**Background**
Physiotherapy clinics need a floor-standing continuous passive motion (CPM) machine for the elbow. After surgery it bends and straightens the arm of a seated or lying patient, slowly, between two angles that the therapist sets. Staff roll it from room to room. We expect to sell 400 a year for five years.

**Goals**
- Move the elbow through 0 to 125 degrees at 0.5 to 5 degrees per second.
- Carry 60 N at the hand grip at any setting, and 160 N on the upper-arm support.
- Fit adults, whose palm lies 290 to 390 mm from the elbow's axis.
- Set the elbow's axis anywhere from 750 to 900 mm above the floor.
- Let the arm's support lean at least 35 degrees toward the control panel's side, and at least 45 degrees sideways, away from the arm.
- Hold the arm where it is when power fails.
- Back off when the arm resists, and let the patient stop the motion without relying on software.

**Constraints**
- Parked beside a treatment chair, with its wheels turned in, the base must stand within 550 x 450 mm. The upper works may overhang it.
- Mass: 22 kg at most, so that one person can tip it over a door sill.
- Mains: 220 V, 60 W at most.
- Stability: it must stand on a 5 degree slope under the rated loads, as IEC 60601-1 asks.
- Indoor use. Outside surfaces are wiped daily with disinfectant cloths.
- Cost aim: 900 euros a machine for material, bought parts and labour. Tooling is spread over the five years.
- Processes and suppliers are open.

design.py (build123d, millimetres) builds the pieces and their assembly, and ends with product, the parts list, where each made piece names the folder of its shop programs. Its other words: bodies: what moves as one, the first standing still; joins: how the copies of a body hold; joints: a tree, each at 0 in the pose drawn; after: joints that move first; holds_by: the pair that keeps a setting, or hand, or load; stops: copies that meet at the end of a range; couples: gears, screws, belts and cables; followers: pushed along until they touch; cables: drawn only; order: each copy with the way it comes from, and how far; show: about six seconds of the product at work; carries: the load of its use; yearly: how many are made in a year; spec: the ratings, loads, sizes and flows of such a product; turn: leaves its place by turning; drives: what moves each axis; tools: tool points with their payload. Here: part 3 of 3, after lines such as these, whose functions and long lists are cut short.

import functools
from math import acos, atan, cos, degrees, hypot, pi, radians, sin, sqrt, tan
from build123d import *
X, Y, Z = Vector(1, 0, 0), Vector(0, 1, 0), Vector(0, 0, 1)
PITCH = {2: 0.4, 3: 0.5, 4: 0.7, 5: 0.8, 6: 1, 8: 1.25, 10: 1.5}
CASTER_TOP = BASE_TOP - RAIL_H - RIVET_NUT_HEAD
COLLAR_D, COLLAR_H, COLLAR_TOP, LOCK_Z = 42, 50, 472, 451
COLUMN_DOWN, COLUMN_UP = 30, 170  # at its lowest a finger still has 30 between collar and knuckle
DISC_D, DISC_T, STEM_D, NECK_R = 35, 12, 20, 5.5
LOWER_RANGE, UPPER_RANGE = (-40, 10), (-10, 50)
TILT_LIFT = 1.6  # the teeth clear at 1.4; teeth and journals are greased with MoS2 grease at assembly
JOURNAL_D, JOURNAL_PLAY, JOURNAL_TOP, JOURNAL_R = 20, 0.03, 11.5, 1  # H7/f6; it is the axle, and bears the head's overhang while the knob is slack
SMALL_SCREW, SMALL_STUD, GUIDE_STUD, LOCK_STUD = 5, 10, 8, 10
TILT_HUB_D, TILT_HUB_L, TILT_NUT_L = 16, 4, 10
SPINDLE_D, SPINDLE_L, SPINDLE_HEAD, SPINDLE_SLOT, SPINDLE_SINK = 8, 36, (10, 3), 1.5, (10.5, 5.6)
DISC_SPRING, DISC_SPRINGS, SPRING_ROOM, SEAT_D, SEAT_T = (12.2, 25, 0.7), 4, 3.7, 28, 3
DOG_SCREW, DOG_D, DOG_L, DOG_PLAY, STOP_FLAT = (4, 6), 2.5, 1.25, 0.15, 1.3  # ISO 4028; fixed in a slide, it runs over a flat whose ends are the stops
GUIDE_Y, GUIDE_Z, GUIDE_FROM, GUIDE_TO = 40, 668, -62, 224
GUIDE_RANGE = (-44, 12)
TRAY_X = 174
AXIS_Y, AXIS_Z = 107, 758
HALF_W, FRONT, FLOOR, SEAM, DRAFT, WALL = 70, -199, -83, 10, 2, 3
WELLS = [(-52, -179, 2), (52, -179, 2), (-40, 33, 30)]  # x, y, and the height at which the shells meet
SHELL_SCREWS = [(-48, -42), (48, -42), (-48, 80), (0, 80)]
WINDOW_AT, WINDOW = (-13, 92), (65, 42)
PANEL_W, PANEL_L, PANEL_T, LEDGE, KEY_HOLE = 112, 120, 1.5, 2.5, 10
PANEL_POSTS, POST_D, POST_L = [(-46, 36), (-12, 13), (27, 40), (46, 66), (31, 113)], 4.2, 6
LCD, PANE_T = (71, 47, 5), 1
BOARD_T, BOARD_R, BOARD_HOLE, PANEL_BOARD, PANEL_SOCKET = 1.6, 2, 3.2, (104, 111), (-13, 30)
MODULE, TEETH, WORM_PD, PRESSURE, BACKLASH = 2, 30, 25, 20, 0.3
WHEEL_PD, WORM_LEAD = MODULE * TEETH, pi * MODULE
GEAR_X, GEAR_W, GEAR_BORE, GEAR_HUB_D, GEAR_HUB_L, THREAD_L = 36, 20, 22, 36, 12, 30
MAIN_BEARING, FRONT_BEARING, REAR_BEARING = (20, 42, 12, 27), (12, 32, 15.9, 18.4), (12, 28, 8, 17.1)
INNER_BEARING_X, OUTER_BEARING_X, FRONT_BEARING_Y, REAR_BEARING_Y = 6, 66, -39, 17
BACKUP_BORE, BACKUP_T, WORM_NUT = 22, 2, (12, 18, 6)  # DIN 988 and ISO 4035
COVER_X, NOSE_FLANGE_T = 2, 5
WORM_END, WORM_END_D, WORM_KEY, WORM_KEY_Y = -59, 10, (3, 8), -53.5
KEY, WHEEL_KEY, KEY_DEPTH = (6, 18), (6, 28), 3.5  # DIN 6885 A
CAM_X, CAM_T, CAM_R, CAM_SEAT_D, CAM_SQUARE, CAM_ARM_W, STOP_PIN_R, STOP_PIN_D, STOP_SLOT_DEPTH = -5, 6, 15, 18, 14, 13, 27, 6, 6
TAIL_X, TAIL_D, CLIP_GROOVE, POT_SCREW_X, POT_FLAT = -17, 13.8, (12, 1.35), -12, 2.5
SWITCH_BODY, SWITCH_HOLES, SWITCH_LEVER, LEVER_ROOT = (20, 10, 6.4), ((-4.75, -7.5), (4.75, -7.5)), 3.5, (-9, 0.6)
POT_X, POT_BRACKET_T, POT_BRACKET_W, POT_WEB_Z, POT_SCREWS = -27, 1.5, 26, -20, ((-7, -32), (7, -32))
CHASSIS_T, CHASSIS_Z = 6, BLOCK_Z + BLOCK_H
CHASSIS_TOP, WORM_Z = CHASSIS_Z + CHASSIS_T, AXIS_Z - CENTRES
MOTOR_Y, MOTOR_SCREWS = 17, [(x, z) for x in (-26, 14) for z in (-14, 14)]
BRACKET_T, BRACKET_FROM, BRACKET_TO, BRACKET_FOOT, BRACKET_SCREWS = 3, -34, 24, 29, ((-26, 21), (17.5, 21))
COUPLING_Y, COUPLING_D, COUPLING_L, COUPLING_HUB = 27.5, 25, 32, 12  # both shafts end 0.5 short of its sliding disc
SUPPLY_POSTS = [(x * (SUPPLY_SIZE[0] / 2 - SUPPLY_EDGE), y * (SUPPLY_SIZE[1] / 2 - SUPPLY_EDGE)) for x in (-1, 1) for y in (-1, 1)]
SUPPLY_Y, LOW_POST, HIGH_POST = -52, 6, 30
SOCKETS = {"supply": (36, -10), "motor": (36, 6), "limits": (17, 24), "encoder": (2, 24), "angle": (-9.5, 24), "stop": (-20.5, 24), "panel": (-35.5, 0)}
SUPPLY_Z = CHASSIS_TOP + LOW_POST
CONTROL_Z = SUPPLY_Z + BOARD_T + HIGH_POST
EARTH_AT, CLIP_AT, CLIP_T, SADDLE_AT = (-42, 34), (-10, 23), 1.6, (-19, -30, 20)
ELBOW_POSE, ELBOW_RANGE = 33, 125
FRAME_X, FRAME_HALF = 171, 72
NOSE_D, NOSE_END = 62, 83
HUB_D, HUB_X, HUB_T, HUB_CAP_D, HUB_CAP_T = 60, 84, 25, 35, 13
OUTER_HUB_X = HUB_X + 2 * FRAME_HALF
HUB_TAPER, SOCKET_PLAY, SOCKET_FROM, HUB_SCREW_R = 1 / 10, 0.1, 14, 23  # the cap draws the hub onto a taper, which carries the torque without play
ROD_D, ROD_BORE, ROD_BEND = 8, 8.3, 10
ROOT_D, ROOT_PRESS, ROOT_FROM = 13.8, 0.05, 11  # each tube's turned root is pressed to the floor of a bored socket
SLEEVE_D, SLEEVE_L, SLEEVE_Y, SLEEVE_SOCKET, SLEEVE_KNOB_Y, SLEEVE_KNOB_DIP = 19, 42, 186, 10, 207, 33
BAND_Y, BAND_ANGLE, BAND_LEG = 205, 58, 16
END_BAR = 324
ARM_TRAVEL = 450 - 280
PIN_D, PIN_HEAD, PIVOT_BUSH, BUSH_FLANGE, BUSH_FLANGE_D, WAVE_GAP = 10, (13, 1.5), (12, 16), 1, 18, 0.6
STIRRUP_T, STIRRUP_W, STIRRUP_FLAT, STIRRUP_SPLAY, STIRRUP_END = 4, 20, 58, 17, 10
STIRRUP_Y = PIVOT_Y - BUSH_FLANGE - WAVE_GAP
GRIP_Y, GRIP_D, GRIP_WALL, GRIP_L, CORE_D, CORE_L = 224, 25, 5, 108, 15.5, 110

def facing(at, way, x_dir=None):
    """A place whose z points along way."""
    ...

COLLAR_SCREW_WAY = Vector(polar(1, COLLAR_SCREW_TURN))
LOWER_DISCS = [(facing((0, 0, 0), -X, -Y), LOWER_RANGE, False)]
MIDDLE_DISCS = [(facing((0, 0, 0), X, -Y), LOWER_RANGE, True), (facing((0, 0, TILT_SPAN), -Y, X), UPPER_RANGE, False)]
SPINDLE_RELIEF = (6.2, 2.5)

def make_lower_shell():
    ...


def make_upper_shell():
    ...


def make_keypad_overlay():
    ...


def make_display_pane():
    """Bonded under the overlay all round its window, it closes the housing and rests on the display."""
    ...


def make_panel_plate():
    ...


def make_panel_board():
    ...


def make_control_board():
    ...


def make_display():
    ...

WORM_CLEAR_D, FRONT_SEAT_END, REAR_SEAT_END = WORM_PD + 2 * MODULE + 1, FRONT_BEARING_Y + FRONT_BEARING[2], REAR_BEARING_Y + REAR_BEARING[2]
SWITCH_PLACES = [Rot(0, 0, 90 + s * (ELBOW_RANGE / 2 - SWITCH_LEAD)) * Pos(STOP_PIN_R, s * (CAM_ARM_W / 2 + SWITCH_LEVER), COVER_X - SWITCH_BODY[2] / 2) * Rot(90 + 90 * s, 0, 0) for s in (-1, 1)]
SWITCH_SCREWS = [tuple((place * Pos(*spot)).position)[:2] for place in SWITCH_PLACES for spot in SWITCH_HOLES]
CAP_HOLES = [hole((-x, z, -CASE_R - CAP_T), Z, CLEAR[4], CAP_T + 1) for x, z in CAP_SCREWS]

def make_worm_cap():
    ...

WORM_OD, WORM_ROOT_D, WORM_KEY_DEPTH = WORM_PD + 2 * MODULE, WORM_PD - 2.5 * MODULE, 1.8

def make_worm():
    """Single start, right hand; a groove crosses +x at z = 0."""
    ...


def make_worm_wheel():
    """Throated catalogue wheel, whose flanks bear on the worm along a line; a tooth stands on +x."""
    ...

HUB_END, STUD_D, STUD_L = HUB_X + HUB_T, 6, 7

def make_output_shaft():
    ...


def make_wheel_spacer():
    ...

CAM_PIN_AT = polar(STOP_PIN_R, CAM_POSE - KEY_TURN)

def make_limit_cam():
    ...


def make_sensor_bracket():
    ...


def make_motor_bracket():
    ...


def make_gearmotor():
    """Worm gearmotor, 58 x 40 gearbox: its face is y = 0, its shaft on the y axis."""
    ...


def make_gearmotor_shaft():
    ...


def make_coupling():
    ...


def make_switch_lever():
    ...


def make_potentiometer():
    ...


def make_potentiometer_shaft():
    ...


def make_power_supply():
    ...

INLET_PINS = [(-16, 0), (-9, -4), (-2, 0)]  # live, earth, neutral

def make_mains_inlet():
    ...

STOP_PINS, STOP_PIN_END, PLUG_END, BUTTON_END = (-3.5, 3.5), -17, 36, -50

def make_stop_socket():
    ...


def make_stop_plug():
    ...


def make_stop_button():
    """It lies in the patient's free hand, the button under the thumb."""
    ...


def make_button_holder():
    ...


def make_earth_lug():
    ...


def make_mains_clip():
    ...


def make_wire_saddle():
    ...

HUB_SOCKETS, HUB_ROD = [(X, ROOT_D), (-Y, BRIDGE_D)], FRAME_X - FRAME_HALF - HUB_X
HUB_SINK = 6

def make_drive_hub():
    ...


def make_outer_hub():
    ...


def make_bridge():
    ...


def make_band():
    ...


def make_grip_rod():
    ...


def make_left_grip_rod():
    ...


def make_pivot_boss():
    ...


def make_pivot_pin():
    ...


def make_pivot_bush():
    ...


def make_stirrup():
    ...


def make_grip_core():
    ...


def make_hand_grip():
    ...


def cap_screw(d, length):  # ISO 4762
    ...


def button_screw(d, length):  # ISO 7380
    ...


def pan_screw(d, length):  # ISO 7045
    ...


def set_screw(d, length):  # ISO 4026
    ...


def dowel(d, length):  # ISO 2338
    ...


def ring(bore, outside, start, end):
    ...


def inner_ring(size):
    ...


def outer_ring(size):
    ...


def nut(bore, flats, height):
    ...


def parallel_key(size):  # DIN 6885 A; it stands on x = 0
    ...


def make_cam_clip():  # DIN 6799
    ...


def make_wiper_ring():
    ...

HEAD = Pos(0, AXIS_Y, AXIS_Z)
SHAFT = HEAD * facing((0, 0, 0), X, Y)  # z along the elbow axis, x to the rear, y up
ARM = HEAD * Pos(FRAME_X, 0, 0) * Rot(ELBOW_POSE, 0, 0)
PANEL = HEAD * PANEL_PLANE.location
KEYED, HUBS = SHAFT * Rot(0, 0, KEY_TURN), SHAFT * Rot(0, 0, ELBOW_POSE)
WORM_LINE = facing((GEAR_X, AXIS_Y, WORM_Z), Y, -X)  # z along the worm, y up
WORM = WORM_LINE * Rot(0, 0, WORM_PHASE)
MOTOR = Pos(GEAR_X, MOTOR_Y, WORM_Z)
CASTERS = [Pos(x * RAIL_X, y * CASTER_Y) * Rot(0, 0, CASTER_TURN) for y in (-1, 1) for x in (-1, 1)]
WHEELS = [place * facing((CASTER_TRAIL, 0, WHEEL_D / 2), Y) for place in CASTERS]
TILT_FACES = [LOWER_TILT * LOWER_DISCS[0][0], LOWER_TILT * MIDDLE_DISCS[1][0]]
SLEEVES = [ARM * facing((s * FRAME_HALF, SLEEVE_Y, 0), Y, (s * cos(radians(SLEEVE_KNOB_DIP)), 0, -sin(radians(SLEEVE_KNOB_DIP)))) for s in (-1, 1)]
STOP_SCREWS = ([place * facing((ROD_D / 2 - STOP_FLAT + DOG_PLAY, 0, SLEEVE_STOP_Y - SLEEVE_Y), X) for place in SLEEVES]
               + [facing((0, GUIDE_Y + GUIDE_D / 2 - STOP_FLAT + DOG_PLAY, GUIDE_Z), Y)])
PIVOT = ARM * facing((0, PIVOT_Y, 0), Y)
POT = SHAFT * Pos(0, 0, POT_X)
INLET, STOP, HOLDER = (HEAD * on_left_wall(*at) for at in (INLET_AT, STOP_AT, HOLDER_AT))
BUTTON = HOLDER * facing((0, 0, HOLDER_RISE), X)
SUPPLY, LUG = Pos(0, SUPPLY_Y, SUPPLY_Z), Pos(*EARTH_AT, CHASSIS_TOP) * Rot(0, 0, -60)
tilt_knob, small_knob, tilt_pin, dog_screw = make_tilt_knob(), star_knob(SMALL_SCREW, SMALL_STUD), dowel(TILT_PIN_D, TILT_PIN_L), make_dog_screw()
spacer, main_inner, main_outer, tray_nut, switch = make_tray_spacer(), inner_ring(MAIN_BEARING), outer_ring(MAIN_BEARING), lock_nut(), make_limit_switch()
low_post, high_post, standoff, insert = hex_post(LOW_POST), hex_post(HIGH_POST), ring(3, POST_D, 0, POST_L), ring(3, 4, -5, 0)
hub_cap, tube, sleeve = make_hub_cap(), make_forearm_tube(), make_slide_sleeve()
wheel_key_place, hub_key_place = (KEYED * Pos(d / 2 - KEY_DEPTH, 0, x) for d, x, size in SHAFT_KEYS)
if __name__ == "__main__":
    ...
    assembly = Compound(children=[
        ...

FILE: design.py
        *[SHAFT * Pos(0, 0, x) * main_inner for x in (INNER_BEARING_X, OUTER_BEARING_X)],  # Main bearing inner ring
        SHAFT * Pos(0, 0, NOSE_END - 1.2) * make_wiper_ring(),  # Wiper ring-1
        KEYED * make_output_shaft(),  # Output shaft-1
        wheel_key_place * parallel_key(WHEEL_KEY),  # Wheel key-1
        hub_key_place * parallel_key(KEY),  # Shaft key-1
        KEYED * Pos(0, 0, GEAR_X) * make_worm_wheel(),  # Worm wheel-1
        SHAFT * make_wheel_spacer(),  # Wheel spacer-1
        WORM * make_worm(),  # Worm-1
        WORM * Pos(WORM_END_D / 2 - WORM_KEY_DEPTH, 0, WORM_KEY_Y) * parallel_key(WORM_KEY),  # Worm key-1
        WORM_LINE * Pos(0, 0, FRONT_BEARING_Y) * outer_ring(FRONT_BEARING),  # Front bearing outer ring-1
        WORM_LINE * Pos(0, 0, FRONT_BEARING_Y) * inner_ring(FRONT_BEARING),  # Front bearing inner ring-1
        WORM_LINE * Pos(0, 0, FRONT_SEAT_END) * ring(BACKUP_BORE, FRONT_BEARING[1] - 0.1, 0, BACKUP_T),  # Backup ring-1
        WORM * facing((0, 0, FRONT_BEARING_Y), -Z) * nut(*WORM_NUT),  # Worm nut-1
        WORM_LINE * Pos(0, 0, REAR_BEARING_Y) * outer_ring(REAR_BEARING),  # Rear bearing outer ring-1
        WORM_LINE * Pos(0, 0, REAR_BEARING_Y) * inner_ring(REAR_BEARING),  # Rear bearing inner ring-1
        WORM_LINE * make_worm_cap(),  # Worm cap-1
        *[WORM_LINE * facing(h["at"], -Z) * button_screw(4, 12) for h in CAP_HOLES],  # Worm cap screw
        WORM * Pos(0, 0, COUPLING_Y - AXIS_Y) * make_coupling(),  # Coupling-1
        MOTOR * make_gearmotor(),  # Gearmotor-1
        WORM * Pos(0, 0, MOTOR_Y - AXIS_Y) * make_gearmotor_shaft(),  # Gearmotor shaft-1
        Pos(GEAR_X, MOTOR_Y, CHASSIS_TOP) * make_motor_bracket(),  # Motor bracket-1
        *[MOTOR * facing((x, BRACKET_T, z), Y) * button_screw(4, 10) for x, z in MOTOR_SCREWS],  # Motor screw
        *[Pos(GEAR_X + x, MOTOR_Y + y, CHASSIS_TOP + BRACKET_T) * button_screw(4, 8) for x, y in BRACKET_SCREWS],  # Bracket screw
        KEYED * Pos(0, 0, CAM_X) * make_limit_cam(),  # Limit cam-1
        KEYED * Pos(*CAM_PIN_AT, CAM_X) * dowel(STOP_PIN_D, 12),  # Stop pin-1
        KEYED * Pos(0, 0, CAM_X - CLIP_GROOVE[1] + 0.05) * make_cam_clip(),  # Cam clip-1
        *[SHAFT * place * switch for place in SWITCH_PLACES],  # Limit switch
        *[SHAFT * place * make_switch_lever() for place in SWITCH_PLACES],  # Switch lever
        *[SHAFT * facing((x, y, COVER_X - SWITCH_BODY[2]), -Z) * cap_screw(2, 12) for x, y in SWITCH_SCREWS],  # Switch screw
        HEAD * Rot(90, 0, 0) * make_sensor_bracket(),  # Sensor bracket-1
        *[SHAFT * facing((x, y, COVER_X - POT_BRACKET_T), -Z) * pan_screw(3, 8) for x, y in POT_SCREWS],  # Sensor screw
        POT * make_potentiometer(),  # Potentiometer-1
        KEYED * Pos(0, 0, POT_X) * make_potentiometer_shaft(),  # Potentiometer shaft-1
        POT * Pos(0, 0, POT_BRACKET_T) * nut(10, 14, 2.5),  # Potentiometer nut-1
        KEYED * facing((POT_FLAT + 4, 0, POT_SCREW_X), X) * set_screw(3, 4),  # Potentiometer set screw-1
        *[Pos(x, SUPPLY_Y + y, CHASSIS_TOP) * low_post for x, y in SUPPLY_POSTS],  # Supply post
        SUPPLY * make_power_supply(),  # Power supply-1
        *[Pos(x, SUPPLY_Y + y, SUPPLY_Z + BOARD_T) * high_post for x, y in SUPPLY_POSTS],  # Board post
        Pos(0, SUPPLY_Y, CONTROL_Z) * make_control_board(),  # Control board-1
        *[Pos(x, SUPPLY_Y + y, CONTROL_Z + BOARD_T) * pan_screw(3, 8) for x, y in SUPPLY_POSTS],  # Board screw
        LUG * make_earth_lug(),  # Earth lug-1
        Pos(*EARTH_AT, CHASSIS_TOP + 0.8) * cap_screw(4, 8),  # Earth stud-1
        Pos(*CLIP_AT, CHASSIS_TOP) * make_mains_clip(),  # Mains clip-1
        Pos(*CLIP_AT, CHASSIS_TOP + CLIP_T) * button_screw(4, 6),  # Clip screw-1
        MOTOR * Pos(*SADDLE_AT) * make_wire_saddle(),  # Wire saddle-1
        HEAD * make_lower_shell(),  # Lower shell-1
        *[facing((x, y, CHASSIS_Z - WALL), -Z) * button_screw(4, 10) for x, y in SHELL_SCREWS],  # Chassis screw
        INLET * make_mains_inlet(),  # Mains inlet-1
        STOP * make_stop_socket(),  # Stop socket-1
        STOP * Pos(0, 0, -WALL - 3) * nut(16, 19, 3),  # Stop socket nut-1
        STOP * make_stop_plug(),  # Stop plug-1
        HEAD * make_upper_shell(),  # Upper shell-1
        HOLDER * make_button_holder(),  # Button holder-1
        BUTTON * make_stop_button(),  # Stop button-1
        *[HEAD * facing((x, y, top), -Z) * insert for x, y, top in WELLS],  # Shell insert
        *[HEAD * facing((x, y, top - WALL), -Z) * pan_screw(3, 8) for x, y, top in WELLS],  # Shell screw
        PANEL * Pos(0, 0, -PANEL_T) * make_panel_plate(),  # Panel plate-1
        *[PANEL * facing((x, v, 0), -Z) * standoff for x, v in PANEL_POSTS],  # Panel standoff
        PANEL * Pos(0, 0, -POST_L - BOARD_T) * make_panel_board(),  # Panel board-1
        *[PANEL * facing((x, v, -POST_L - BOARD_T), -Z) * pan_screw(3, 6) for x, v in PANEL_POSTS],  # Panel screw
        PANEL * Pos(*WINDOW_AT, -POST_L) * make_display(),  # Display-1
        PANEL * Pos(*WINDOW_AT, -PANE_T) * make_display_pane(),  # Display pane-1
        PANEL * make_keypad_overlay(),  # Keypad overlay-1
        HUBS * Pos(0, 0, HUB_X) * make_drive_hub(),  # Drive hub-1
        HUBS * Pos(0, 0, OUTER_HUB_X) * make_outer_hub(),  # Outer hub-1
        *[SHAFT * facing((0, 0, x), way, X) * hub_cap for x, way in ((HUB_END, Z), (OUTER_HUB_X, -Z))],  # Hub cap
        SHAFT * Pos(0, 0, OUTER_HUB_X + HUB_T - HUB_SINK) * button_screw(STUD_D, 25),  # Hub screw-1
        *[HUBS * facing(way * HUB_SCREW_R + Z * (FRAME_X + s * FRAME_HALF - d / 2 - 8), -Z) * set_screw(5, 8) for s in (-1, 1) for way, d in HUB_SOCKETS],  # Hub set screw
        ARM * Rot(90, 0, 0) * make_bridge(),  # Bridge-1
        *[ARM * facing((s * FRAME_HALF, ROOT_FROM, 0), Y) * tube for s in (-1, 1)],  # Forearm tube
        *[place * sleeve for place in SLEEVES],  # Slide sleeve
        *[place * dog_screw for place in STOP_SCREWS],  # Stop screw
        *[place * facing((ROD_D / 2 - STOP_FLAT + SMALL_STUD, 0, SLEEVE_KNOB_Y - SLEEVE_Y), X, Z) * small_knob for place in SLEEVES],  # Sleeve knob
        ARM * Pos(0, BAND_Y, 0) * Rot(90, 0, 0) * make_band(),  # Band-1
        ARM * Pos(0, END_BAR, 0) * make_grip_rod(),  # Grip rod-1
        ARM * Pos(0, END_BAR, 0) * Rot(0, 180, 0) * make_left_grip_rod(),  # Left grip rod-1
        PIVOT * make_pivot_boss(),  # Pivot boss-1
        PIVOT * make_pivot_bush(),  # Pivot bush-1
        PIVOT * make_pivot_pin(),  # Pivot pin-1
        PIVOT * Pos(0, 0, -BUSH_FLANGE - WAVE_GAP) * ring(PIN_D + 0.5, BUSH_FLANGE_D, 0, WAVE_GAP + 0.2),  # Wave washer-1
        PIVOT * Pos(0, 0, PIVOT_BUSH[1]) * ring(4.3, 12, 0, 1),  # Pivot washer-1
        PIVOT * Pos(0, 0, PIVOT_BUSH[1] + 1) * button_screw(4, 8),  # Pivot screw-1
        ARM * Pos(0, STIRRUP_Y, 0) * make_stirrup(),  # Stirrup-1
        ARM * facing((-CORE_L / 2, GRIP_Y, 0), X) * make_grip_core(),  # Grip core-1
        ARM * facing((-GRIP_L / 2, GRIP_Y, 0), X) * make_hand_grip(),  # Hand grip-1

        *[ARM * facing((s * (CORE_L / 2 + STIRRUP_T), GRIP_Y, 0), s * X) * button_screw(4, 12) for s in (-1, 1)],  # Grip screw
    ])


# ================================================================ product
def made(name, material, finish, **more):
    return {name: {"folder": name.lower().replace(" ", "_"), "material": material, "finish": finish, **more}}


def bought(name, what, finish="stainless steel", **more):
    return {name: {"bought": what, "finish": finish, **more}}


def thread(male, d, start, end, pitch=None):
    return {"male": male, "d": d, "pitch": pitch or PITCH[d], "from": list(start), "to": list(end)}


def stud(d, length, start=0):
    return [thread(True, d, (0, 0, -start), (0, 0, -start - length))]


def copies(name, count, first=1):
    return [f"{name}-{k}" for k in range(first, first + count)]


def ones(*names):
    return [f"{name}-1" for name in names]


def spot(place, *at):
    return [round(v, 3) for v in (place * Pos(*at)).position]


def way(place, *along):
    return [round(v, 5) for v in (place * Pos(*along)).position - place.position]


def spindle_thread(disc):
    return [thread(False, SPINDLE_D, spot(disc, 0, 0, JOURNAL_TOP), spot(disc, 0, 0, SPINDLE_SINK[1] - DISC_T))]


def put(names, source=None, travel=0, **more):
    names = [names] if isinstance(names, str) else names
    return {"put": names, **({"from": list(source), "travel": travel} if source else {}), **more}


def lead(d, colour, *corners):
    """A wire in the head: straight runs between corners, bent to 3.5 diameters."""
    corners = [Vector(*c) for c in corners]
    runs = [(b - a).normalized() for a, b in zip(corners, corners[1:])]
    points = [(corners[0], runs[0])]
    for corner, before, after in zip(corners[1:], runs, runs[1:]):
        reach = 3.5 * d * tan(radians(before.get_angle(after)) / 2)
        points += [(corner - before * reach, before), (corner + after * reach, after)]
    return {"d": d, "finish": f"{colour} plastic", "through": [["head", *([round(v, 3) for v in p] for p in point)] for point in points + [(corners[-1], runs[-1])]]}


def rising(name, to, dx=0, dy=0):
    """The first two corners of a wire that leaves a socket of the control board upward."""
    return [(SOCKETS[name][0] + dx, SUPPLY_Y + SOCKETS[name][1] + dy, z) for z in (CONTROL_Z + BOARD_T + 1, to)]


def entering(place, at, out, length):
    """The last two corners of a wire that ends on a terminal."""
    return [spot(place, *(Vector(at) + Vector(out) * k)) for k in (length, 0)]


STEEL, STAINLESS, ALUMINIUM = "mild steel S235", "stainless steel 304", "aluminium 6061-T6"
STRONG, TOUGH, HARD = "structural steel S355", "case-hardening steel 16MnCr5", "bearing steel 100Cr6"
# "chrome" is plating on the carbon steels and a mirror polish on the stainless
LILAC, WHITE, POLISHED, BLACK, ZINC = "#dcdaf0 paint", "#f4f4f4 plastic", "chrome", "black plastic", "zinc steel"
CASTER = "swivel caster 75 mm with brake, M10 stem, 50 kg"
GEARMOTOR = "worm gear motor, 58 x 40 gearbox, 12 mm keyed shaft, 24 V DC 36 W, 1:180, 26.7 rpm, 3 N m, with Hall encoder and suppression capacitors"
MICROSWITCH = "subminiature microswitch 20 x 10 x 6.4 with short lever, 5 A"
POTENTIOMETER = "potentiometer 5k, conductive plastic, 22 mm, 6 mm shaft with flat"
THRUST_BEARING = "double-row angular contact ball bearing 3201-2RS, 12 x 32 x 15.9"
UP, DOWN, LEFT, RIGHT, FORE, AFT = (0, 0, 1), (0, 0, -1), (-1, 0, 0), (1, 0, 0), (0, -1, 0), (0, 1, 0)
OUT, ACROSS, PANEL_UP = way(ARM, 0, 1, 0), way(ARM, 0, 0, -1), way(PANEL, 0, 0, 1)
BACK, PANEL_DOWN = way(ARM, 0, -1, 0), way(PANEL, 0, 0, -1)
KNOB_TURN = 360 * TILT_LIFT / PITCH[SPINDLE_D]

product = {
    "name": "Elbow CPM machine on a wheeled stand",
    "yearly": 400,
    "pieces": {
        **made("Deck", STEEL, LILAC), **made("Deck backing", STEEL, LILAC), **made("Deck bar", STEEL, LILAC),
        **made("Base rail", STEEL, LILAC), **made("Rail cap", STEEL, LILAC),
        **made("Column flange", STAINLESS, POLISHED), **made("Outer tube", STAINLESS, POLISHED), **made("Inner tube", STRONG, POLISHED),
        **made("Collar", "free-cutting steel 11SMnPb30", POLISHED), **made("Guide bush", "acetal (POM)", "white plastic"),
        **made("Lower knuckle", TOUGH, POLISHED, threads=spindle_thread(LOWER_DISCS[0][0])), **made("Middle knuckle", TOUGH, POLISHED, threads=spindle_thread(MIDDLE_DISCS[1][0])),
        **made("Upper knuckle", TOUGH, POLISHED),
        **made("Tilt spindle", STAINLESS, "stainless steel", threads=[thread(True, SPINDLE_D, (0, 0, SPINDLE_RELIEF[1]), (0, 0, SPINDLE_L))]),
        **made("Spring seat", STAINLESS, "stainless steel"),
        **made("Head flange", STRONG, POLISHED), **made("Guide block", ALUMINIUM, "aluminium"), **made("Guide loop", STRONG, POLISHED),
        **made("Tray carriage", ALUMINIUM, "aluminium"), **made("Tray spacer", STAINLESS, POLISHED), **made("Tray plate", STAINLESS, "stainless steel"),
        **made("Tray", "aluminium 5052-H32", "#77787a paint"),
        **made("Chassis", STEEL, ZINC), **made("Gear case", ALUMINIUM, "aluminium"), **made("Bearing nose", ALUMINIUM, "aluminium"),
        **made("Case cover", ALUMINIUM, "aluminium"), **made("Worm cap", ALUMINIUM, "aluminium"),
        **made("Output shaft", "alloy steel 42CrMo4", "steel"), **made("Worm", "alloy steel 42CrMo4", "steel"),
        **made("Wheel spacer", "free-cutting steel 11SMnPb30", "steel"), **made("Limit cam", STRONG, ZINC),
        **made("Motor bracket", STEEL, ZINC), **made("Sensor bracket", STEEL, ZINC),
        **made("Lower shell", "ABS V0", WHITE), **made("Upper shell", "ABS V0", WHITE),
        **made("Panel plate", "aluminium 5052-H32", "aluminium"), **made("Keypad overlay", "PC", "#93d0b4 plastic"), **made("Display pane", "PC", "clear"),
        **made("Control board", "FR4", "green"), **made("Panel board", "FR4", "green"),
        **made("Drive hub", ALUMINIUM, "aluminium"), **made("Outer hub", ALUMINIUM, "aluminium"), **made("Hub cap", ALUMINIUM, "aluminium"),
        **made("Bridge", STAINLESS, POLISHED), **made("Forearm tube", STRONG, POLISHED), **made("Slide sleeve", STRONG, POLISHED),
        **made("Band", STRONG, POLISHED), **made("Grip rod", STAINLESS, POLISHED), **made("Left grip rod", STAINLESS, POLISHED),
        **made("Pivot boss", STAINLESS, POLISHED), **made("Pivot pin", STAINLESS, "stainless steel"),
        **made("Stirrup", STAINLESS, "stainless steel"), **made("Grip core", ALUMINIUM, "aluminium"), **made("Hand grip", "rubber EPDM", "black rubber"),
        **bought("Rivet nut", "blind rivet nut M10, knurled, flat head", ZINC, material="steel", grams=12, threads=[thread(False, 10, (0, 0, 0), (0, 0, 15))]),
        **bought("Caster stem", CASTER, POLISHED, material="steel", grams=70, threads=[thread(True, 10, (0, 0, CASTER_TOP), (0, 0, CASTER_TOP + 15))]),
        **bought("Caster fork", CASTER, "stainless steel", material="steel", grams=160),
        **bought("Caster wheel", CASTER, BLACK, material="PP", grams=35), **bought("Caster tyre", CASTER, "#6d7680 rubber", material="TPE", grams=60),
        **bought("Column knob", "star knob 35, stud M8x10 with brass tip", BLACK, grams=20, threads=stud(8, LOCK_STUD)),
        **bought("Tilt knob", "star knob 35, steel bush M8 x 10 deep, with high-strength thread lock", BLACK, grams=16, threads=[thread(False, SPINDLE_D, (0, 0, 0), (0, 0, TILT_NUT_L))]),
        **bought("Tray knob", "star knob 35, stud M5x10", BLACK, grams=14, threads=stud(5, SMALL_STUD)),
        **bought("Sleeve knob", "star knob 35, stud M5x10", BLACK, grams=14, threads=stud(5, SMALL_STUD)),
        **bought("Guide knob", "knurled knob 21, stud M5x8 with brass tip", BLACK, grams=7, threads=stud(5, GUIDE_STUD)),
        **bought("Clamp lever", "adjustable clamping lever, stud M8x10 with brass tip", POLISHED, material="zinc", grams=45, threads=stud(8, LOCK_STUD)),
        **bought("Flange screw", "ISO4762 M5x16 with thread lock"), **bought("Collar screw", "ISO7380 M4x6 with thread lock"), **bought("Bush pin", "ISO2338 5x35"),
        **bought("Column key", "parallel key DIN 6885 A 8x7x22", "steel", material="steel", grams=9), **bought("Tray nut", "ISO10511 M3"),
        **bought("Tilt spring", "disc spring DIN 2093 C 25, 25 x 12.2 x 0.7, free height 1.6, 600 N", "blackened steel", material="spring steel", grams=2.1, flexible=True),
        **bought("Stop screw", "dog point set screw ISO 4028 M4x6 with thread lock", material=STAINLESS, grams=0.4, threads=[thread(True, DOG_SCREW[0], (0, 0, DOG_L), (0, 0, DOG_SCREW[1]))]),
        **bought("Tilt pin", "hardened dowel pin ISO 8734 5 x 18", "steel", material=HARD, grams=2.7), **bought("Head screw", "ISO7380 M6x30 with thread lock"),
        **bought("Spacer screw", "ISO4762 M4x20"), **bought("Tray screw", "ISO10642 M3x14"), **bought("Case screw", "ISO7380 M5x14 with thread lock"),
        **bought("Nose screw", "ISO7380 M4x12 with thread lock"), **bought("Cover screw", "ISO7380 M4x12 with thread lock"), **bought("Worm cap screw", "ISO7380 M4x12 with thread lock"),
        **bought("Motor screw", "ISO7380 M4x10 with thread lock"), **bought("Bracket screw", "ISO7380 M4x8 with thread lock"), **bought("Chassis screw", "ISO7380 M4x10"),
        **bought("Switch screw", "ISO4762 M2x12"), **bought("Sensor screw", "ISO7045 M3x8"), **bought("Board screw", "ISO7045 M3x8"),
        **bought("Shell screw", "ISO7045 M3x8"), **bought("Panel screw", "ISO7045 M3x6"), **bought("Earth stud", "ISO4762 M4x8"),
        **bought("Shell insert", "INSERT M3x5", "brass"), **bought("Panel standoff", "STANDOFF M3x6"),
        **bought("Stop pin", "hardened dowel pin ISO 8734 6 x 12", "steel", material=HARD, grams=2.6),
        **bought("Cam clip", "DIN6799 12"), **bought("Potentiometer set screw", "ISO4026 M3x4 with thread lock"), **bought("Hub screw", "ISO7380 M6x25 with thread lock"),
        **bought("Hub set screw", "ISO4026 M5x8 with thread lock"), **bought("Grip screw", "ISO7380 M4x12 with thread lock"), **bought("Pivot screw", "ISO7380 M4x8 with thread lock"),
        **bought("Wave washer", "light wave spring washer 10.5 x 18, 40 N at 0.6", material="stainless spring steel 301", grams=0.4, flexible=True), **bought("Wiper ring", "ORING 20x2", "black rubber"),
        **bought("Pivot washer", "large washer ISO 7093 M4", material=STAINLESS, grams=0.8), **bought("Pivot bush", "flanged wrapped bronze bush 10 x 12 x 17", "bronze", material="phosphor bronze", grams=6),
        **bought("Main bearing outer ring", "BEARING 6004"), **bought("Main bearing inner ring", "BEARING 6004"),
        **bought("Front bearing outer ring", THRUST_BEARING, "steel", material=HARD, grams=42), **bought("Front bearing inner ring", THRUST_BEARING, "steel", material=HARD, grams=16),
        **bought("Backup ring", "support washer DIN 988 22 x 32 x 2", "steel", material="spring steel", grams=6.6), **bought("Worm nut", "ISO4035 M12x1 with thread lock"),
        **bought("Worm wheel", "throated worm wheel, module 2, 30 teeth, for a single-start right-hand worm of 25 pitch diameter, 44 N m, bore 22 with keyway",
                 "bronze", material="phosphor bronze", grams=510),
        **bought("Rear bearing outer ring", "BEARING 6001"), **bought("Rear bearing inner ring", "BEARING 6001"),
        **bought("Shaft key", "parallel key DIN 6885 A 6x6x18", "steel", material="steel", grams=5),
        **bought("Wheel key", "parallel key DIN 6885 A 6x6x28", "steel", material="steel", grams=7.5),
        **bought("Worm key", "parallel key DIN 6885 A 3x3x8", "steel", material="steel", grams=0.5),
        **bought("Coupling", "Oldham coupling 25 x 32, clamp type, keyed bores 10 and 12, 6 N m", "aluminium", material="aluminium", grams=32),
        **bought("Gearmotor", GEARMOTOR, ZINC, grams=400, threads=[thread(False, 4, (x, 0, z), (x, -8, z)) for x, z in MOTOR_SCREWS]),
        **bought("Gearmotor shaft", GEARMOTOR, "steel", material="steel", grams=60),
        **bought("Limit switch", MICROSWITCH, BLACK, grams=1.6), **bought("Switch lever", MICROSWITCH, grams=0.2),
        **bought("Potentiometer", POTENTIOMETER, "#2b4fa0 plastic", grams=18, threads=[thread(True, 10, (0, 0, 0), (0, 0, 7), 0.75)]),
        **bought("Potentiometer shaft", POTENTIOMETER, grams=6),
        **bought("Potentiometer nut", "panel nut M10x0.75", grams=2, material="brass", threads=[thread(False, 10, (0, 0, 0), (0, 0, 2.5), 0.75)]),
        **bought("Supply post", "hex spacer M3x6, male and female", "brass", material="brass", grams=1.3, threads=stud(3, 6) + [thread(False, 3, (0, 0, LOW_POST), (0, 0, 1))]),
        **bought("Board post", "hex spacer M3x30, male and female", "brass", material="brass", grams=6, threads=stud(3, 6) + [thread(False, 3, (0, 0, HIGH_POST), (0, 0, HIGH_POST - 8))]),
        **bought("Power supply", "medical power supply RPS-65-24, 220 V AC to 24 V 2.7 A 65 W", "#c9b037 plastic", grams=110),
        **bought("Mains inlet", "mains inlet IEC C14, snap-in, with two fuses T1A and two-pole switch, 250 V", BLACK, material="PA6", grams=35),
        **bought("Stop button", "hand-held emergency stop button on a coiled cord of 2 m, latching, normally closed, 24 V 3 A", "#c0281e plastic", material="ABS", grams=60),
        **bought("Stop plug", "GX16 plug, 2 poles, 125 V 5 A", POLISHED, material="zinc", grams=14, threads=[thread(False, 16, (0, 0, 3), (0, 0, 8), 1)]),
        **bought("Stop socket", "GX16 panel socket, 2 poles, 125 V 5 A", POLISHED, material="zinc", grams=8, threads=[thread(True, 16, (0, 0, a), (0, 0, b), 1) for a, b in ((0, -9), (2, 8))]),
        **bought("Stop socket nut", "panel nut M16x1", ZINC, material="steel", grams=2.5, threads=[thread(False, 16, (0, 0, 0), (0, 0, 3), 1)]),
        **bought("Button holder", "self-adhesive spring clip for 20 mm", WHITE, material="PA6", grams=3),
        **bought("Earth lug", "ring terminal M4, serrated", "tin", material="copper", grams=1),
        **bought("Mains clip", "cable clip for flat pair 6 x 2, M4", WHITE, material="PA6", grams=0.6), **bought("Clip screw", "ISO7380 M4x6 with thread lock"),
        **bought("Wire saddle", "self-adhesive wire saddle 10 x 16", WHITE, material="PA6", grams=0.7),
        **bought("Display", "LCD module 128 x 64, 5 V, with backlight", "#101214 plastic", material="glass", grams=25),
    },
    "bodies": {
        "base": ["Deck-1"],
        **{f"caster {k}": [f"Caster fork-{k}"] for k in range(1, 5)},
        **{f"wheel {k}": [f"Caster wheel-{k}", f"Caster tyre-{k}"] for k in range(1, 5)},
        "post": ones("Inner tube", "Guide bush", "Bush pin", "Lower knuckle", "Tilt pin"),
        "lower knob": ["Tilt knob-1", "Tilt spindle-1"],
        "link": ["Middle knuckle-1", "Tilt pin-2", "Spring seat-1"] + copies("Tilt spring", DISC_SPRINGS),
        "upper knob": ["Tilt knob-2", "Tilt spindle-2"],
        "head": ones("Upper knuckle", "Head flange", "Guide block", "Guide knob", "Chassis", "Gear case", "Bearing nose", "Case cover", "Wiper ring", "Front bearing outer ring",
                     "Rear bearing outer ring", "Worm cap", "Gearmotor", "Motor bracket", "Sensor bracket", "Potentiometer", "Potentiometer nut", "Power supply", "Control board",
                     "Backup ring", "Mains clip", "Clip screw", "Wire saddle", "Stop socket", "Stop socket nut", "Stop plug", "Stop button", "Button holder",
                     "Earth lug", "Earth stud", "Lower shell", "Mains inlet", "Upper shell", "Panel plate", "Panel board", "Display", "Display pane", "Keypad overlay")
        + ["Spring seat-2", "Stop screw-3"] + copies("Tilt spring", DISC_SPRINGS, DISC_SPRINGS + 1) + [c for name, count in {
            "Head screw": 4, "Case screw": 4, "Nose screw": 3, "Cover screw": 3, "Main bearing outer ring": 2, "Worm cap screw": 3, "Motor screw": 4, "Bracket screw": 2,
            "Limit switch": 2, "Switch screw": 4, "Sensor screw": 2, "Supply post": 4, "Board post": 4, "Board screw": 4, "Chassis screw": 4, "Shell insert": 3,
            "Shell screw": 3, "Panel standoff": 5, "Panel screw": 5}.items() for c in copies(name, count)],
        **{f"lever {k}": [f"Switch lever-{k}"] for k in (1, 2)},
        "worm": ones("Worm", "Worm key", "Worm nut", "Front bearing inner ring", "Rear bearing inner ring", "Coupling", "Gearmotor shaft"),
        "forearm": ones("Output shaft", "Worm wheel", "Wheel spacer", "Limit cam", "Stop pin", "Cam clip", "Potentiometer shaft", "Potentiometer set screw", "Drive hub", "Outer hub",
                        "Wheel key", "Shaft key", "Hub screw", "Bridge", "Band") + copies("Hub set screw", 4)
        + [c for name in ("Main bearing inner ring", "Hub cap", "Forearm tube", "Slide sleeve", "Stop screw", "Sleeve knob") for c in copies(name, 2)],
        "grip frame": ones("Grip rod", "Left grip rod", "Pivot boss", "Pivot bush"),
        "grip": ones("Stirrup", "Pivot pin", "Wave washer", "Pivot washer", "Pivot screw", "Grip core", "Hand grip") + copies("Grip screw", 2),
        "guide": ["Guide loop-1"],
        "tray": ones("Tray carriage", "Tray plate", "Tray") + copies("Tray knob", 2) + copies("Tray spacer", 5) + copies("Spacer screw", 5) + copies("Tray screw", 4) + copies("Tray nut", 4),
    },
    "joins": [
        # The base is MIG welded and then coated; column, knuckles and forearm frame are TIG welded and then plated or polished
        *[["Deck-1", c, "weld"] for c in ["Deck backing-1"] + copies("Base rail", 2)],
        *[["Deck backing-1", c, "weld"] for c in copies("Deck bar", 2) + copies("Base rail", 2)],
        *[[f"Deck bar-{k}", f"Base rail-{k}", "weld"] for k in (1, 2)],
        *[[f"Rail cap-{k + 1}", f"Base rail-{k % 2 + 1}", "weld"] for k in range(4)],
        *[[f"Rivet nut-{k + 1}", f"Base rail-{k % 2 + 1}", "crimp"] for k in range(4)],
        ["Outer tube-1", "Column flange-1", "weld"], ["Lower knuckle-1", "Inner tube-1", "weld"], ["Upper knuckle-1", "Head flange-1", "weld"], ["Pivot pin-1", "Stirrup-1", "weld"],
        *[pair for k in (1, 2) for pair in ([f"Forearm tube-{k}", f"Slide sleeve-{k}", "weld"], ["Band-1", f"Slide sleeve-{k}", "weld"])],
        *[[c, "Pivot boss-1", "weld"] for c in ones("Grip rod", "Left grip rod")],
        # The tubes are pressed into the warmed hubs in a jig; retaining compound fills the play round the bridge, and set screws back both up
        *[pair for k, hub in enumerate(ones("Drive hub", "Outer hub"), 1) for pair in ([f"Forearm tube-{k}", hub, "press"], ["Bridge-1", hub, "glue"])],
        # High-strength thread lock makes each tilt knob one with its spindle
        *[[f"Tilt knob-{k}", f"Tilt spindle-{k}", "glue"] for k in (1, 2)],
        ["Bush pin-1", "Inner tube-1", "press"], ["Tilt pin-1", "Lower knuckle-1", "press"], ["Tilt pin-2", "Middle knuckle-1", "press"], ["Stop pin-1", "Limit cam-1", "press"],
        # The bearings are pressed on by their inner rings; their outer rings slide into the seats
        *[[c, "Output shaft-1", "press"] for c in copies("Main bearing inner ring", 2)],
        ["Front bearing inner ring-1", "Worm-1", "press"], ["Rear bearing inner ring-1", "Worm-1", "press"],
        ["Coupling-1", "Worm-1", "clamp"], ["Coupling-1", "Gearmotor shaft-1", "clamp"], ["Cam clip-1", "Output shaft-1", "snap"],
        # the knurled inserts are melted in with a hot tip, and the standoffs clinch themselves
        ["Mains inlet-1", "Lower shell-1", "snap"], *[[c, "Upper shell-1", "press"] for c in copies("Shell insert", 3)],
        *[[c, "Panel plate-1", "press"] for c in copies("Panel standoff", 5)], ["Display-1", "Panel board-1", "solder"],
        ["Panel plate-1", "Upper shell-1", "glue"], *[["Keypad overlay-1", c, "glue"] for c in ones("Panel plate", "Upper shell", "Display pane")], ["Wire saddle-1", "Gearmotor-1", "glue"],
        ["Button holder-1", "Upper shell-1", "glue"], ["Stop button-1", "Button holder-1", "clamp"], ["Pivot bush-1", "Pivot boss-1", "press"], ["Hand grip-1", "Grip core-1", "press"],
    ],
    "joints": [
        *[{"name": f"swivel {k}", "type": "hinge", "on": "base", "moves": f"caster {k}", "at": spot(place, 0, 0, 85), "axis": list(UP)} for k, place in enumerate(CASTERS, 1)],
        *[{"name": f"wheel {k}", "type": "hinge", "on": f"caster {k}", "moves": f"wheel {k}", "at": spot(place, 0, 0, 0), "axis": way(place, 0, 0, 1)} for k, place in enumerate(WHEELS, 1)],
        # Column, forearm length and tray each have two clamps, of which "holds_by" names one
        {"name": "column", "type": "slide", "on": "base", "moves": "post", "at": [0, 0, LOCK_Z], "axis": list(UP), "range": [-COLUMN_DOWN, COLUMN_UP],
         "holds_by": ["Clamp lever-1", "Inner tube-1"]},
        # A slack tilt clicks on by 10 degrees a tooth, at about 20 N m, against the 10 N m at most of the head's own weight
        *[joint for name, on, moves, place, travel, teeth in (("lower", "post", "link", TILT_FACES[0], LOWER_RANGE, ["Lower knuckle-1", "Middle knuckle-1"]),
                                                              ("upper", "link", "head", TILT_FACES[1], UPPER_RANGE, ["Middle knuckle-1", "Upper knuckle-1"]))
          for joint in ({"name": f"{name} knob", "type": "screw", "on": on, "moves": f"{name} knob", "at": spot(place, 0, 0, 0), "axis": way(place, 0, 0, 1), "pitch": PITCH[SPINDLE_D],
                         "range": [0, KNOB_TURN]},
                        {"name": f"{name} tilt", "type": "turn-slide", "on": on, "moves": moves, "at": spot(place, 0, 0, 0), "axis": way(place, 0, 0, 1),
                         "range": {"slide": [0, TILT_LIFT], "turn": list(travel)}, "after": {f"{name} knob": KNOB_TURN, f"{name} tilt.slide": TILT_LIFT}, "holds_by": teeth})],
        {"name": "elbow", "type": "hinge", "on": "head", "moves": "forearm", "at": [GEAR_X, AXIS_Y, AXIS_Z], "axis": list(RIGHT), "range": [-ELBOW_POSE, ELBOW_RANGE - ELBOW_POSE]},
        {"name": "worm", "type": "hinge", "on": "head", "moves": "worm", "at": [GEAR_X, AXIS_Y, WORM_Z], "axis": list(AFT)},
        *[{"name": f"lever {k}", "type": "hinge", "on": "head", "moves": f"lever {k}", "at": spot(SHAFT * place, *LEVER_ROOT, 0), "axis": way(SHAFT * place, *DOWN), "range": [0, 18]}
          for k, place in enumerate(SWITCH_PLACES, 1)],
        {"name": "forearm length", "type": "slide", "on": "forearm", "moves": "grip frame", "at": spot(ARM, 0, SLEEVE_KNOB_Y, 0), "axis": OUT,
         "range": [0, ARM_TRAVEL], "holds_by": ["Sleeve knob-2", "Grip rod-1"]},
        {"name": "grip swivel", "type": "hinge", "on": "grip frame", "moves": "grip", "at": spot(PIVOT, 0, 0, PIVOT_BUSH[1] / 2), "axis": OUT, "holds_by": ["Wave washer-1", "Pivot bush-1"]},
        # Guide and tray have the 44 inward between them; there the tray's wing meets the shell
        {"name": "guide", "type": "slide", "on": "head", "moves": "guide", "at": [0, 0, GUIDE_Z], "axis": list(RIGHT), "range": list(GUIDE_RANGE),
         "holds_by": ["Guide knob-1", "Guide loop-1"]},
        {"name": "tray", "type": "slide", "on": "guide", "moves": "tray", "at": [TRAY_X, 0, GUIDE_Z], "axis": list(RIGHT), "range": [GUIDE_RANGE[0], 4], "holds_by": ["Tray knob-1", "Guide loop-1"]},
    ],
    "stops": [{"joint": "column", "at": -COLUMN_DOWN, "between": ["Inner tube-1", "Column flange-1"]}, {"joint": "column", "at": COLUMN_UP, "between": ["Guide bush-1", "Collar-1"]},
              {"joint": "forearm length", "at": 0, "between": ["Grip rod-1", "Outer hub-1"]}, {"joint": "forearm length", "at": ARM_TRAVEL, "between": ["Grip rod-1", "Stop screw-2"]},
              *[{"joint": "guide", "at": end, "between": ["Guide loop-1", "Stop screw-3"]} for end in GUIDE_RANGE],
              {"joint": "lower knob", "at": KNOB_TURN, "between": ["Tilt spindle-1", "Lower knuckle-1"]}, {"joint": "upper knob", "at": KNOB_TURN, "between": ["Tilt spindle-2", "Middle knuckle-1"]}],
    "couples": [{"follows": "worm", "drive": "elbow", "ratio": -TEETH, "between": ["Worm-1", "Worm wheel-1"]}],
    "followers": [{"joint": f"lever {k}", "between": [f"Switch lever-{k}", "Limit cam-1"], "toward": -1} for k in (1, 2)],
    # The gearmotor gives 3 N m at 1.5 A and idles at 0.3 A. The rated 60 N at the grip's longest radius of 394, with the frame's own 3 N m, take 27 N m;
    # the bridge's limit of 1.4 A sets the peak. The controller reverses at 28 N m, or at the lower limit that the therapist sets at the keypad. The worm locks itself.
    "drives": [{"joint": "elbow", "by": ["Gearmotor-1", "Gearmotor shaft-1"], "rated": 27, "peak": 33, "speed": 5}],
    "tools": [{"on": "Hand grip-1", "at": spot(ARM, 0, GRIP_Y, 0), "payload_kg": 6.1}],
    # Rails: 220 V, 1 A from the fused inlet and its switch to the supply; 24 V, 2.7 A from the supply to J1; 5 V, 0.5 A from U1 of the control board.
    # Motor, limited to 1.4 A: bridge U3, relay K1, both limit switches (J3), J2; U4 reads its current, on which the controller reverses.
    # The patient's stop button: plug, socket, J6, in the coil of K1, so it cuts the motor without the software, as pulling its plug does.
    # Hall encoder: J4. Angle potentiometer: J5. Keys and display: ribbon from J7. Earth: inlet to the chassis stud. The worm is the brake; there is no fan.
    # No two plugs of the control board are alike: J1 is a JST VH, J2 a Micro-Fit, J6 and J3 are XH of 2 and 4 poles, J5 and J4 PH of 3 and 4.
    "cables": [
        *[lead(2, colour, *entering(INLET, (*INLET_PINS[2 * k], -31), DOWN, 19.5 - 4 * k)[::-1], (-18 - 4 * k, 52, 713), (-18 - 4 * k, 31, 692), (-18 - 4 * k, 4 * k - 22, 692),
               (-48 - 3 * k, 4 * k - 22, 692), (-48 - 3 * k, SUPPLY_Y + 4 - 8 * k, 692), (-48 - 3 * k, SUPPLY_Y + 4 - 8 * k, 718), *entering(SUPPLY, (-32.5, 4 - 8 * k, 12), UP, 12))
          for k, colour in enumerate(("brown", "blue"))],
        lead(2, "#9ac23a", *entering(INLET, (*INLET_PINS[1], -31), DOWN, 9)[::-1], (-12, 68, 692), *entering(LUG, (0, 15, 2), AFT, 18)),
        *[lead(1.8, colour, *rising("supply", 748, dy=dy), (50, SUPPLY_Y - 10 + dy, 748), (50, SUPPLY_Y + dy, 717), *entering(SUPPLY, (32.5, dy, 12), UP, 11)) for dy, colour in ((-2, "red"), (2, "black"))],
        *[lead(1.8, colour, *rising("motor", 744 - 2 * k, dy=1.5 * k), (SOCKETS["motor"][0], -3 * k, 744 - 2 * k), *entering(MOTOR, (-91, -18 - 3 * k, 15.7), UP, 12.4 - 2 * k))
          for k, colour in ((-1, "red"), (1, "black"))],
        lead(2.5, "grey", *rising("encoder", 744), (-12, -10, 741), *entering(MOTOR, (-94.5, -28, 12.5), UP, 12.5)),
        *[lead(1.2, colour, *rising("angle", 757, dx=2 * k), (2 * k - 24, 50, 757), (-35.7, 90, 786 + 2 * k), *entering(POT, (5 * k, 16, -8.7), AFT, 12 + 2 * k))
          for k, colour in ((-1, "black"), (0, "yellow"), (1, "red"))],
        *[lead(1.5, "orange", *rising("stop", 752, dx=1.25 * k), (1.25 * k - 20.5, 30, 752), (1.25 * k - 20.5, 80, 729), *entering(STOP, (x, 0, STOP_PIN_END), DOWN, 31.4 + 1.25 * k))
          for k, x in zip((1, -1), STOP_PINS)],
        lead(3.5, "black", *entering(BUTTON, (0, 0, BUTTON_END), DOWN, 45)[::-1], spot(STOP, -40, 0, PLUG_END + 25), *entering(STOP, (0, 0, PLUG_END), UP, 25)),
        *[lead(1.5, "white", *rising("limits", 752, dx=2.5 + 1.25 * k), (19.5 + 1.25 * k, 12, 752), (1 + 2 * k, 42, 746), *entering(SHAFT * SWITCH_PLACES[1], (8 * k, -13.5, 0), FORE, 9)) for k in (-1, 1)],
        *[lead(1.5, "violet", *rising("limits", 752, dx=1.25 * k - 2.5), (14.5 + 1.25 * k, 8, 752), (1.25 * k - 8, 36, 746), (1.25 * k - 8, 92, 712), (1.25 * k - 8, 128, 712),
               (-1.2, 144 + 4 * k, 725), *entering(SHAFT * SWITCH_PLACES[0], (8 * k, -13.5, 0), FORE, 6)) for k in (-1, 1)],
        *[lead(1, "grey", *rising("panel", 762, dy=core), (PANEL_SOCKET[0] - core, SUPPLY_Y + core, 762),
               *[(PANEL_SOCKET[0] - core, 45, z) for z in (762, 772)], *entering(PANEL, (PANEL_SOCKET[0] - core, PANEL_SOCKET[1], -POST_L - BOARD_T - 1), DOWN, 20))
          for core in [1.27 * (6.5 - k) for k in range(14)]],
    ],
    "order": [
        put("Deck-1"), put("Deck backing-1", DOWN, 20), put(copies("Deck bar", 2), DOWN, 40), put("Base rail-1", LEFT, 40), put("Base rail-2", RIGHT, 40),
        put(copies("Rail cap", 2), FORE, 20), put(copies("Rail cap", 2, 3), AFT, 20), put(copies("Rivet nut", 4), DOWN, 25),
        *[put([f"Caster {part}-{k}" for part in ("stem", "fork", "wheel", "tyre")], DOWN, 30) for k in range(1, 5)],
        {"group": "outer column", "steps": [put("Column flange-1"), put("Outer tube-1", UP, 20)]}, put("@outer column", UP, 30), put(copies("Flange screw", 4), DOWN, 25),
        {"group": "post", "steps": [put("Inner tube-1"), put("Lower knuckle-1", UP, 30), put("Tilt pin-1", LEFT, 25), put("Collar-1", DOWN, 315),
                                    put("Column key-1", AFT, 15), put("Guide bush-1", DOWN, 70), put("Bush pin-1", AFT, 40)]},
        put("@post", UP, 265), put(copies("Collar screw", 2), tuple(COLLAR_SCREW_WAY), 15), put("Column knob-1", LEFT, 20), put("Clamp lever-1", RIGHT, 20),
        {"group": "link", "steps": [put("Middle knuckle-1"), put("Tilt pin-2", FORE, 25)]}, put("@link", LEFT, 40), put("Tilt spindle-1", RIGHT, 45),
        put("Spring seat-1", LEFT, 20), *[put(c, LEFT, 20) for c in copies("Tilt spring", DISC_SPRINGS)], put("Tilt knob-1", LEFT, 20),
        {"group": "wheel", "steps": [put("Output shaft-1"), put("Wheel key-1", way(KEYED, 1, 0, 0), 15), put("Worm wheel-1", LEFT, 80), put("Wheel spacer-1", LEFT, 50),
                                     *[put([f"Main bearing outer ring-{k}", f"Main bearing inner ring-{k}"], side, 55) for k, side in ((1, LEFT), (2, RIGHT))]]},
        {"group": "cam", "steps": [put("Limit cam-1"), put("Stop pin-1", RIGHT, 20)]},
        {"group": "sensor", "steps": [put("Sensor bracket-1"), put(ones("Potentiometer", "Potentiometer shaft"), LEFT, 30), put("Potentiometer nut-1", RIGHT, 25)]},
        {"group": "gearbox", "steps": [
            put("Gear case-1"), put("Bearing nose-1", RIGHT, 15), put(copies("Nose screw", 3), RIGHT, 30),
            put("@wheel", LEFT, 110), put("Case cover-1", LEFT, 45), put(copies("Cover screw", 3), LEFT, 25),
            put("Worm-1", FORE, 75, lead=WORM_LEAD, at=[GEAR_X, AXIS_Y, WORM_Z]), put(ones("Rear bearing outer ring", "Rear bearing inner ring"), AFT, 35),
            put("Backup ring-1", FORE, 50), put(ones("Front bearing outer ring", "Front bearing inner ring"), FORE, 45), put("Worm nut-1", FORE, 30),
            put("Worm cap-1", FORE, 30), put(copies("Worm cap screw", 3), FORE, 30), put("Worm key-1", way(WORM, 1, 0, 0), 30), put("Coupling-1", FORE, 25),
            put("@cam", LEFT, 30), put("Cam clip-1", way(KEYED, -1, 0, 0), 50), *[put([f"Limit switch-{k}", f"Switch lever-{k}"], LEFT, 25) for k in (1, 2)], put(copies("Switch screw", 4), LEFT, 25),
            put("@sensor", LEFT, 25), put(copies("Sensor screw", 2), LEFT, 50), put("Potentiometer set screw-1", way(KEYED, 1, 0, 0), 50), put("Wiper ring-1", RIGHT, 40)]},
        {"group": "motor", "steps": [put("Motor bracket-1"), put(ones("Gearmotor", "Gearmotor shaft"), FORE, 30), put(copies("Motor screw", 4), AFT, 35)]},
        {"group": "drive", "steps": [
            put("Chassis-1"), put("@gearbox", UP, 20), put(copies("Case screw", 4), DOWN, 20), put("@motor", FORE, 25), put(copies("Bracket screw", 2), UP, 60),
            put("Mains clip-1", UP, 40), put("Clip screw-1", UP, 40), put("Wire saddle-1", UP, 15),
            put("Earth lug-1", UP, 10), put("Earth stud-1", UP, 15), put(copies("Supply post", 4), UP, 15), put("Power supply-1", UP, 50), put(copies("Board post", 4), UP, 30),
            put("Control board-1", UP, 20), put(copies("Board screw", 4), UP, 15)]},
        {"group": "display", "steps": [put("Panel board-1"), put("Display-1", PANEL_UP, 10)]},
        {"group": "panel", "steps": [put("Panel plate-1"), put(copies("Panel standoff", 5), PANEL_UP, 10), put("@display", PANEL_DOWN, 15), put(copies("Panel screw", 5), PANEL_DOWN, 12)]},
        {"group": "lid", "steps": [put("Upper shell-1"), put(copies("Shell insert", 3), DOWN, 45), put("@panel", UP, 25), put("Display pane-1", PANEL_UP, 10),
                                   put("Keypad overlay-1", PANEL_UP, 10), put("Button holder-1", way(HOLDER, 0, 0, 1), 10)]},
        {"group": "mount", "steps": [put("Upper knuckle-1"), put("Head flange-1", UP, 10)]},
        {"group": "head", "steps": [
            put("Lower shell-1"), put("Stop socket-1", way(STOP, 0, 0, 1), 25), put("Stop socket nut-1", path=[way(STOP, 0, 0, -20), [0, 0, 90]]),
            put("@drive", UP, 120), put(copies("Chassis screw", 4), DOWN, 20), put("Mains inlet-1", way(INLET, 0, 0, 1), 40),
            put("Guide block-1", DOWN, 25), put("@mount", DOWN, 15), put(copies("Head screw", 4), DOWN, 40), put("@lid", UP, 80), put(copies("Shell screw", 3), DOWN, 125)]},
        put("@head", FORE, 60), put("Tilt spindle-2", AFT, 45),
        put("Spring seat-2", FORE, 20), *[put(c, FORE, 20) for c in copies("Tilt spring", DISC_SPRINGS, DISC_SPRINGS + 1)], put("Tilt knob-2", FORE, 20),
        {"group": "rods", "steps": [put("Band-1"), put("Slide sleeve-1", LEFT, 20), put("Slide sleeve-2", RIGHT, 20), put(copies("Forearm tube", 2), BACK, 25)]},
        {"group": "frame", "steps": [put("@rods"), put(ones("Drive hub", "Outer hub"), BACK, 30), put("Bridge-1", ACROSS, 30), put(copies("Hub set screw", 4), LEFT, 25),
                                     put("Hub cap-2", LEFT, 20), put("Hub screw-1", RIGHT, 30)]},
        put("Shaft key-1", way(KEYED, 1, 0, 0), 40), put("@frame", RIGHT, 45), put("Hub cap-1", RIGHT, 20),
        {"group": "handle", "steps": [put("Grip core-1"), put("Hand grip-1", RIGHT, 120)]},
        {"group": "stirrup", "steps": [put("Stirrup-1"), put("Pivot pin-1", BACK, 30), put("Wave washer-1", OUT, 25), put("@handle", BACK, 30), put("Grip screw-1", LEFT, 20), put("Grip screw-2", RIGHT, 20)]},
        {"group": "grip frame", "steps": [
            put("Pivot boss-1"), put("Left grip rod-1", LEFT, 20), put("Grip rod-1", RIGHT, 20), put("Pivot bush-1", BACK, 20), put("@stirrup", BACK, 25),
            put("Pivot washer-1", OUT, 15), put("Pivot screw-1", OUT, 20)]},
        put("@grip frame", OUT, 230), *[put(f"{name}-{k}", way(place, 1, 0, 0), 20) for name in ("Stop screw", "Sleeve knob") for k, place in enumerate(SLEEVES, 1)],
        {"group": "tray", "steps": [put("Tray plate-1"), put("Tray-1", UP, 15), put(copies("Tray screw", 4), UP, 20), put(copies("Tray nut", 4), DOWN, 15),
                                    put(copies("Tray spacer", 5), DOWN, 15), put("Tray carriage-1", DOWN, 20), put(copies("Spacer screw", 5), DOWN, 30),
                                    put("Guide loop-1", RIGHT, 280), put(copies("Tray knob", 2), DOWN, 20)]},
        put("@tray", RIGHT, 100), put("Stop screw-3", AFT, 10), put("Guide knob-1", DOWN, 15), put("Stop plug-1", way(STOP, 0, 0, 1), 15), put("Stop button-1", way(BUTTON, 0, 0, 1), 65),
    ],
    "show": [{"move": {"column": 60, "forearm length": 90}, "seconds": 1}, {"move": {"elbow": -ELBOW_POSE}, "seconds": 1},
             {"move": {"elbow": ELBOW_RANGE - ELBOW_POSE, "grip swivel": 60}, "seconds": 2}, {"move": {"elbow": -ELBOW_POSE, "grip swivel": 0}, "seconds": 2},
             {"move": {"elbow": 0, "column": 0, "forearm length": 0}, "seconds": 1}],
    # The tray bears the upper arm, 35 N, and the 125 N with which a stiff elbow answers the 60 N at the grip
    # At every setting, and however the casters trail, it stands on a level floor under either load or both, and on 6 degrees of slope under a limp arm.
    # Under the rated loads it stands on 5 degrees with the casters braked pointing outward.
    # A level 60 N at the upright grip needs the upper arm strapped in the tray; unanswered, 27 N on the highest grip lift two wheels.
    "carries": [{"on": ["Hand grip-1"], "newtons": 60}, {"on": ["Tray-1"], "newtons": 160}],
    "spec": {"grams": 19300, "volts": 220, "watts": 60, "loads": [{"on": "Tray-1", "newtons": 350, "way": list(DOWN)}, {"joint": "elbow", "newton_metres": 33}]},
}
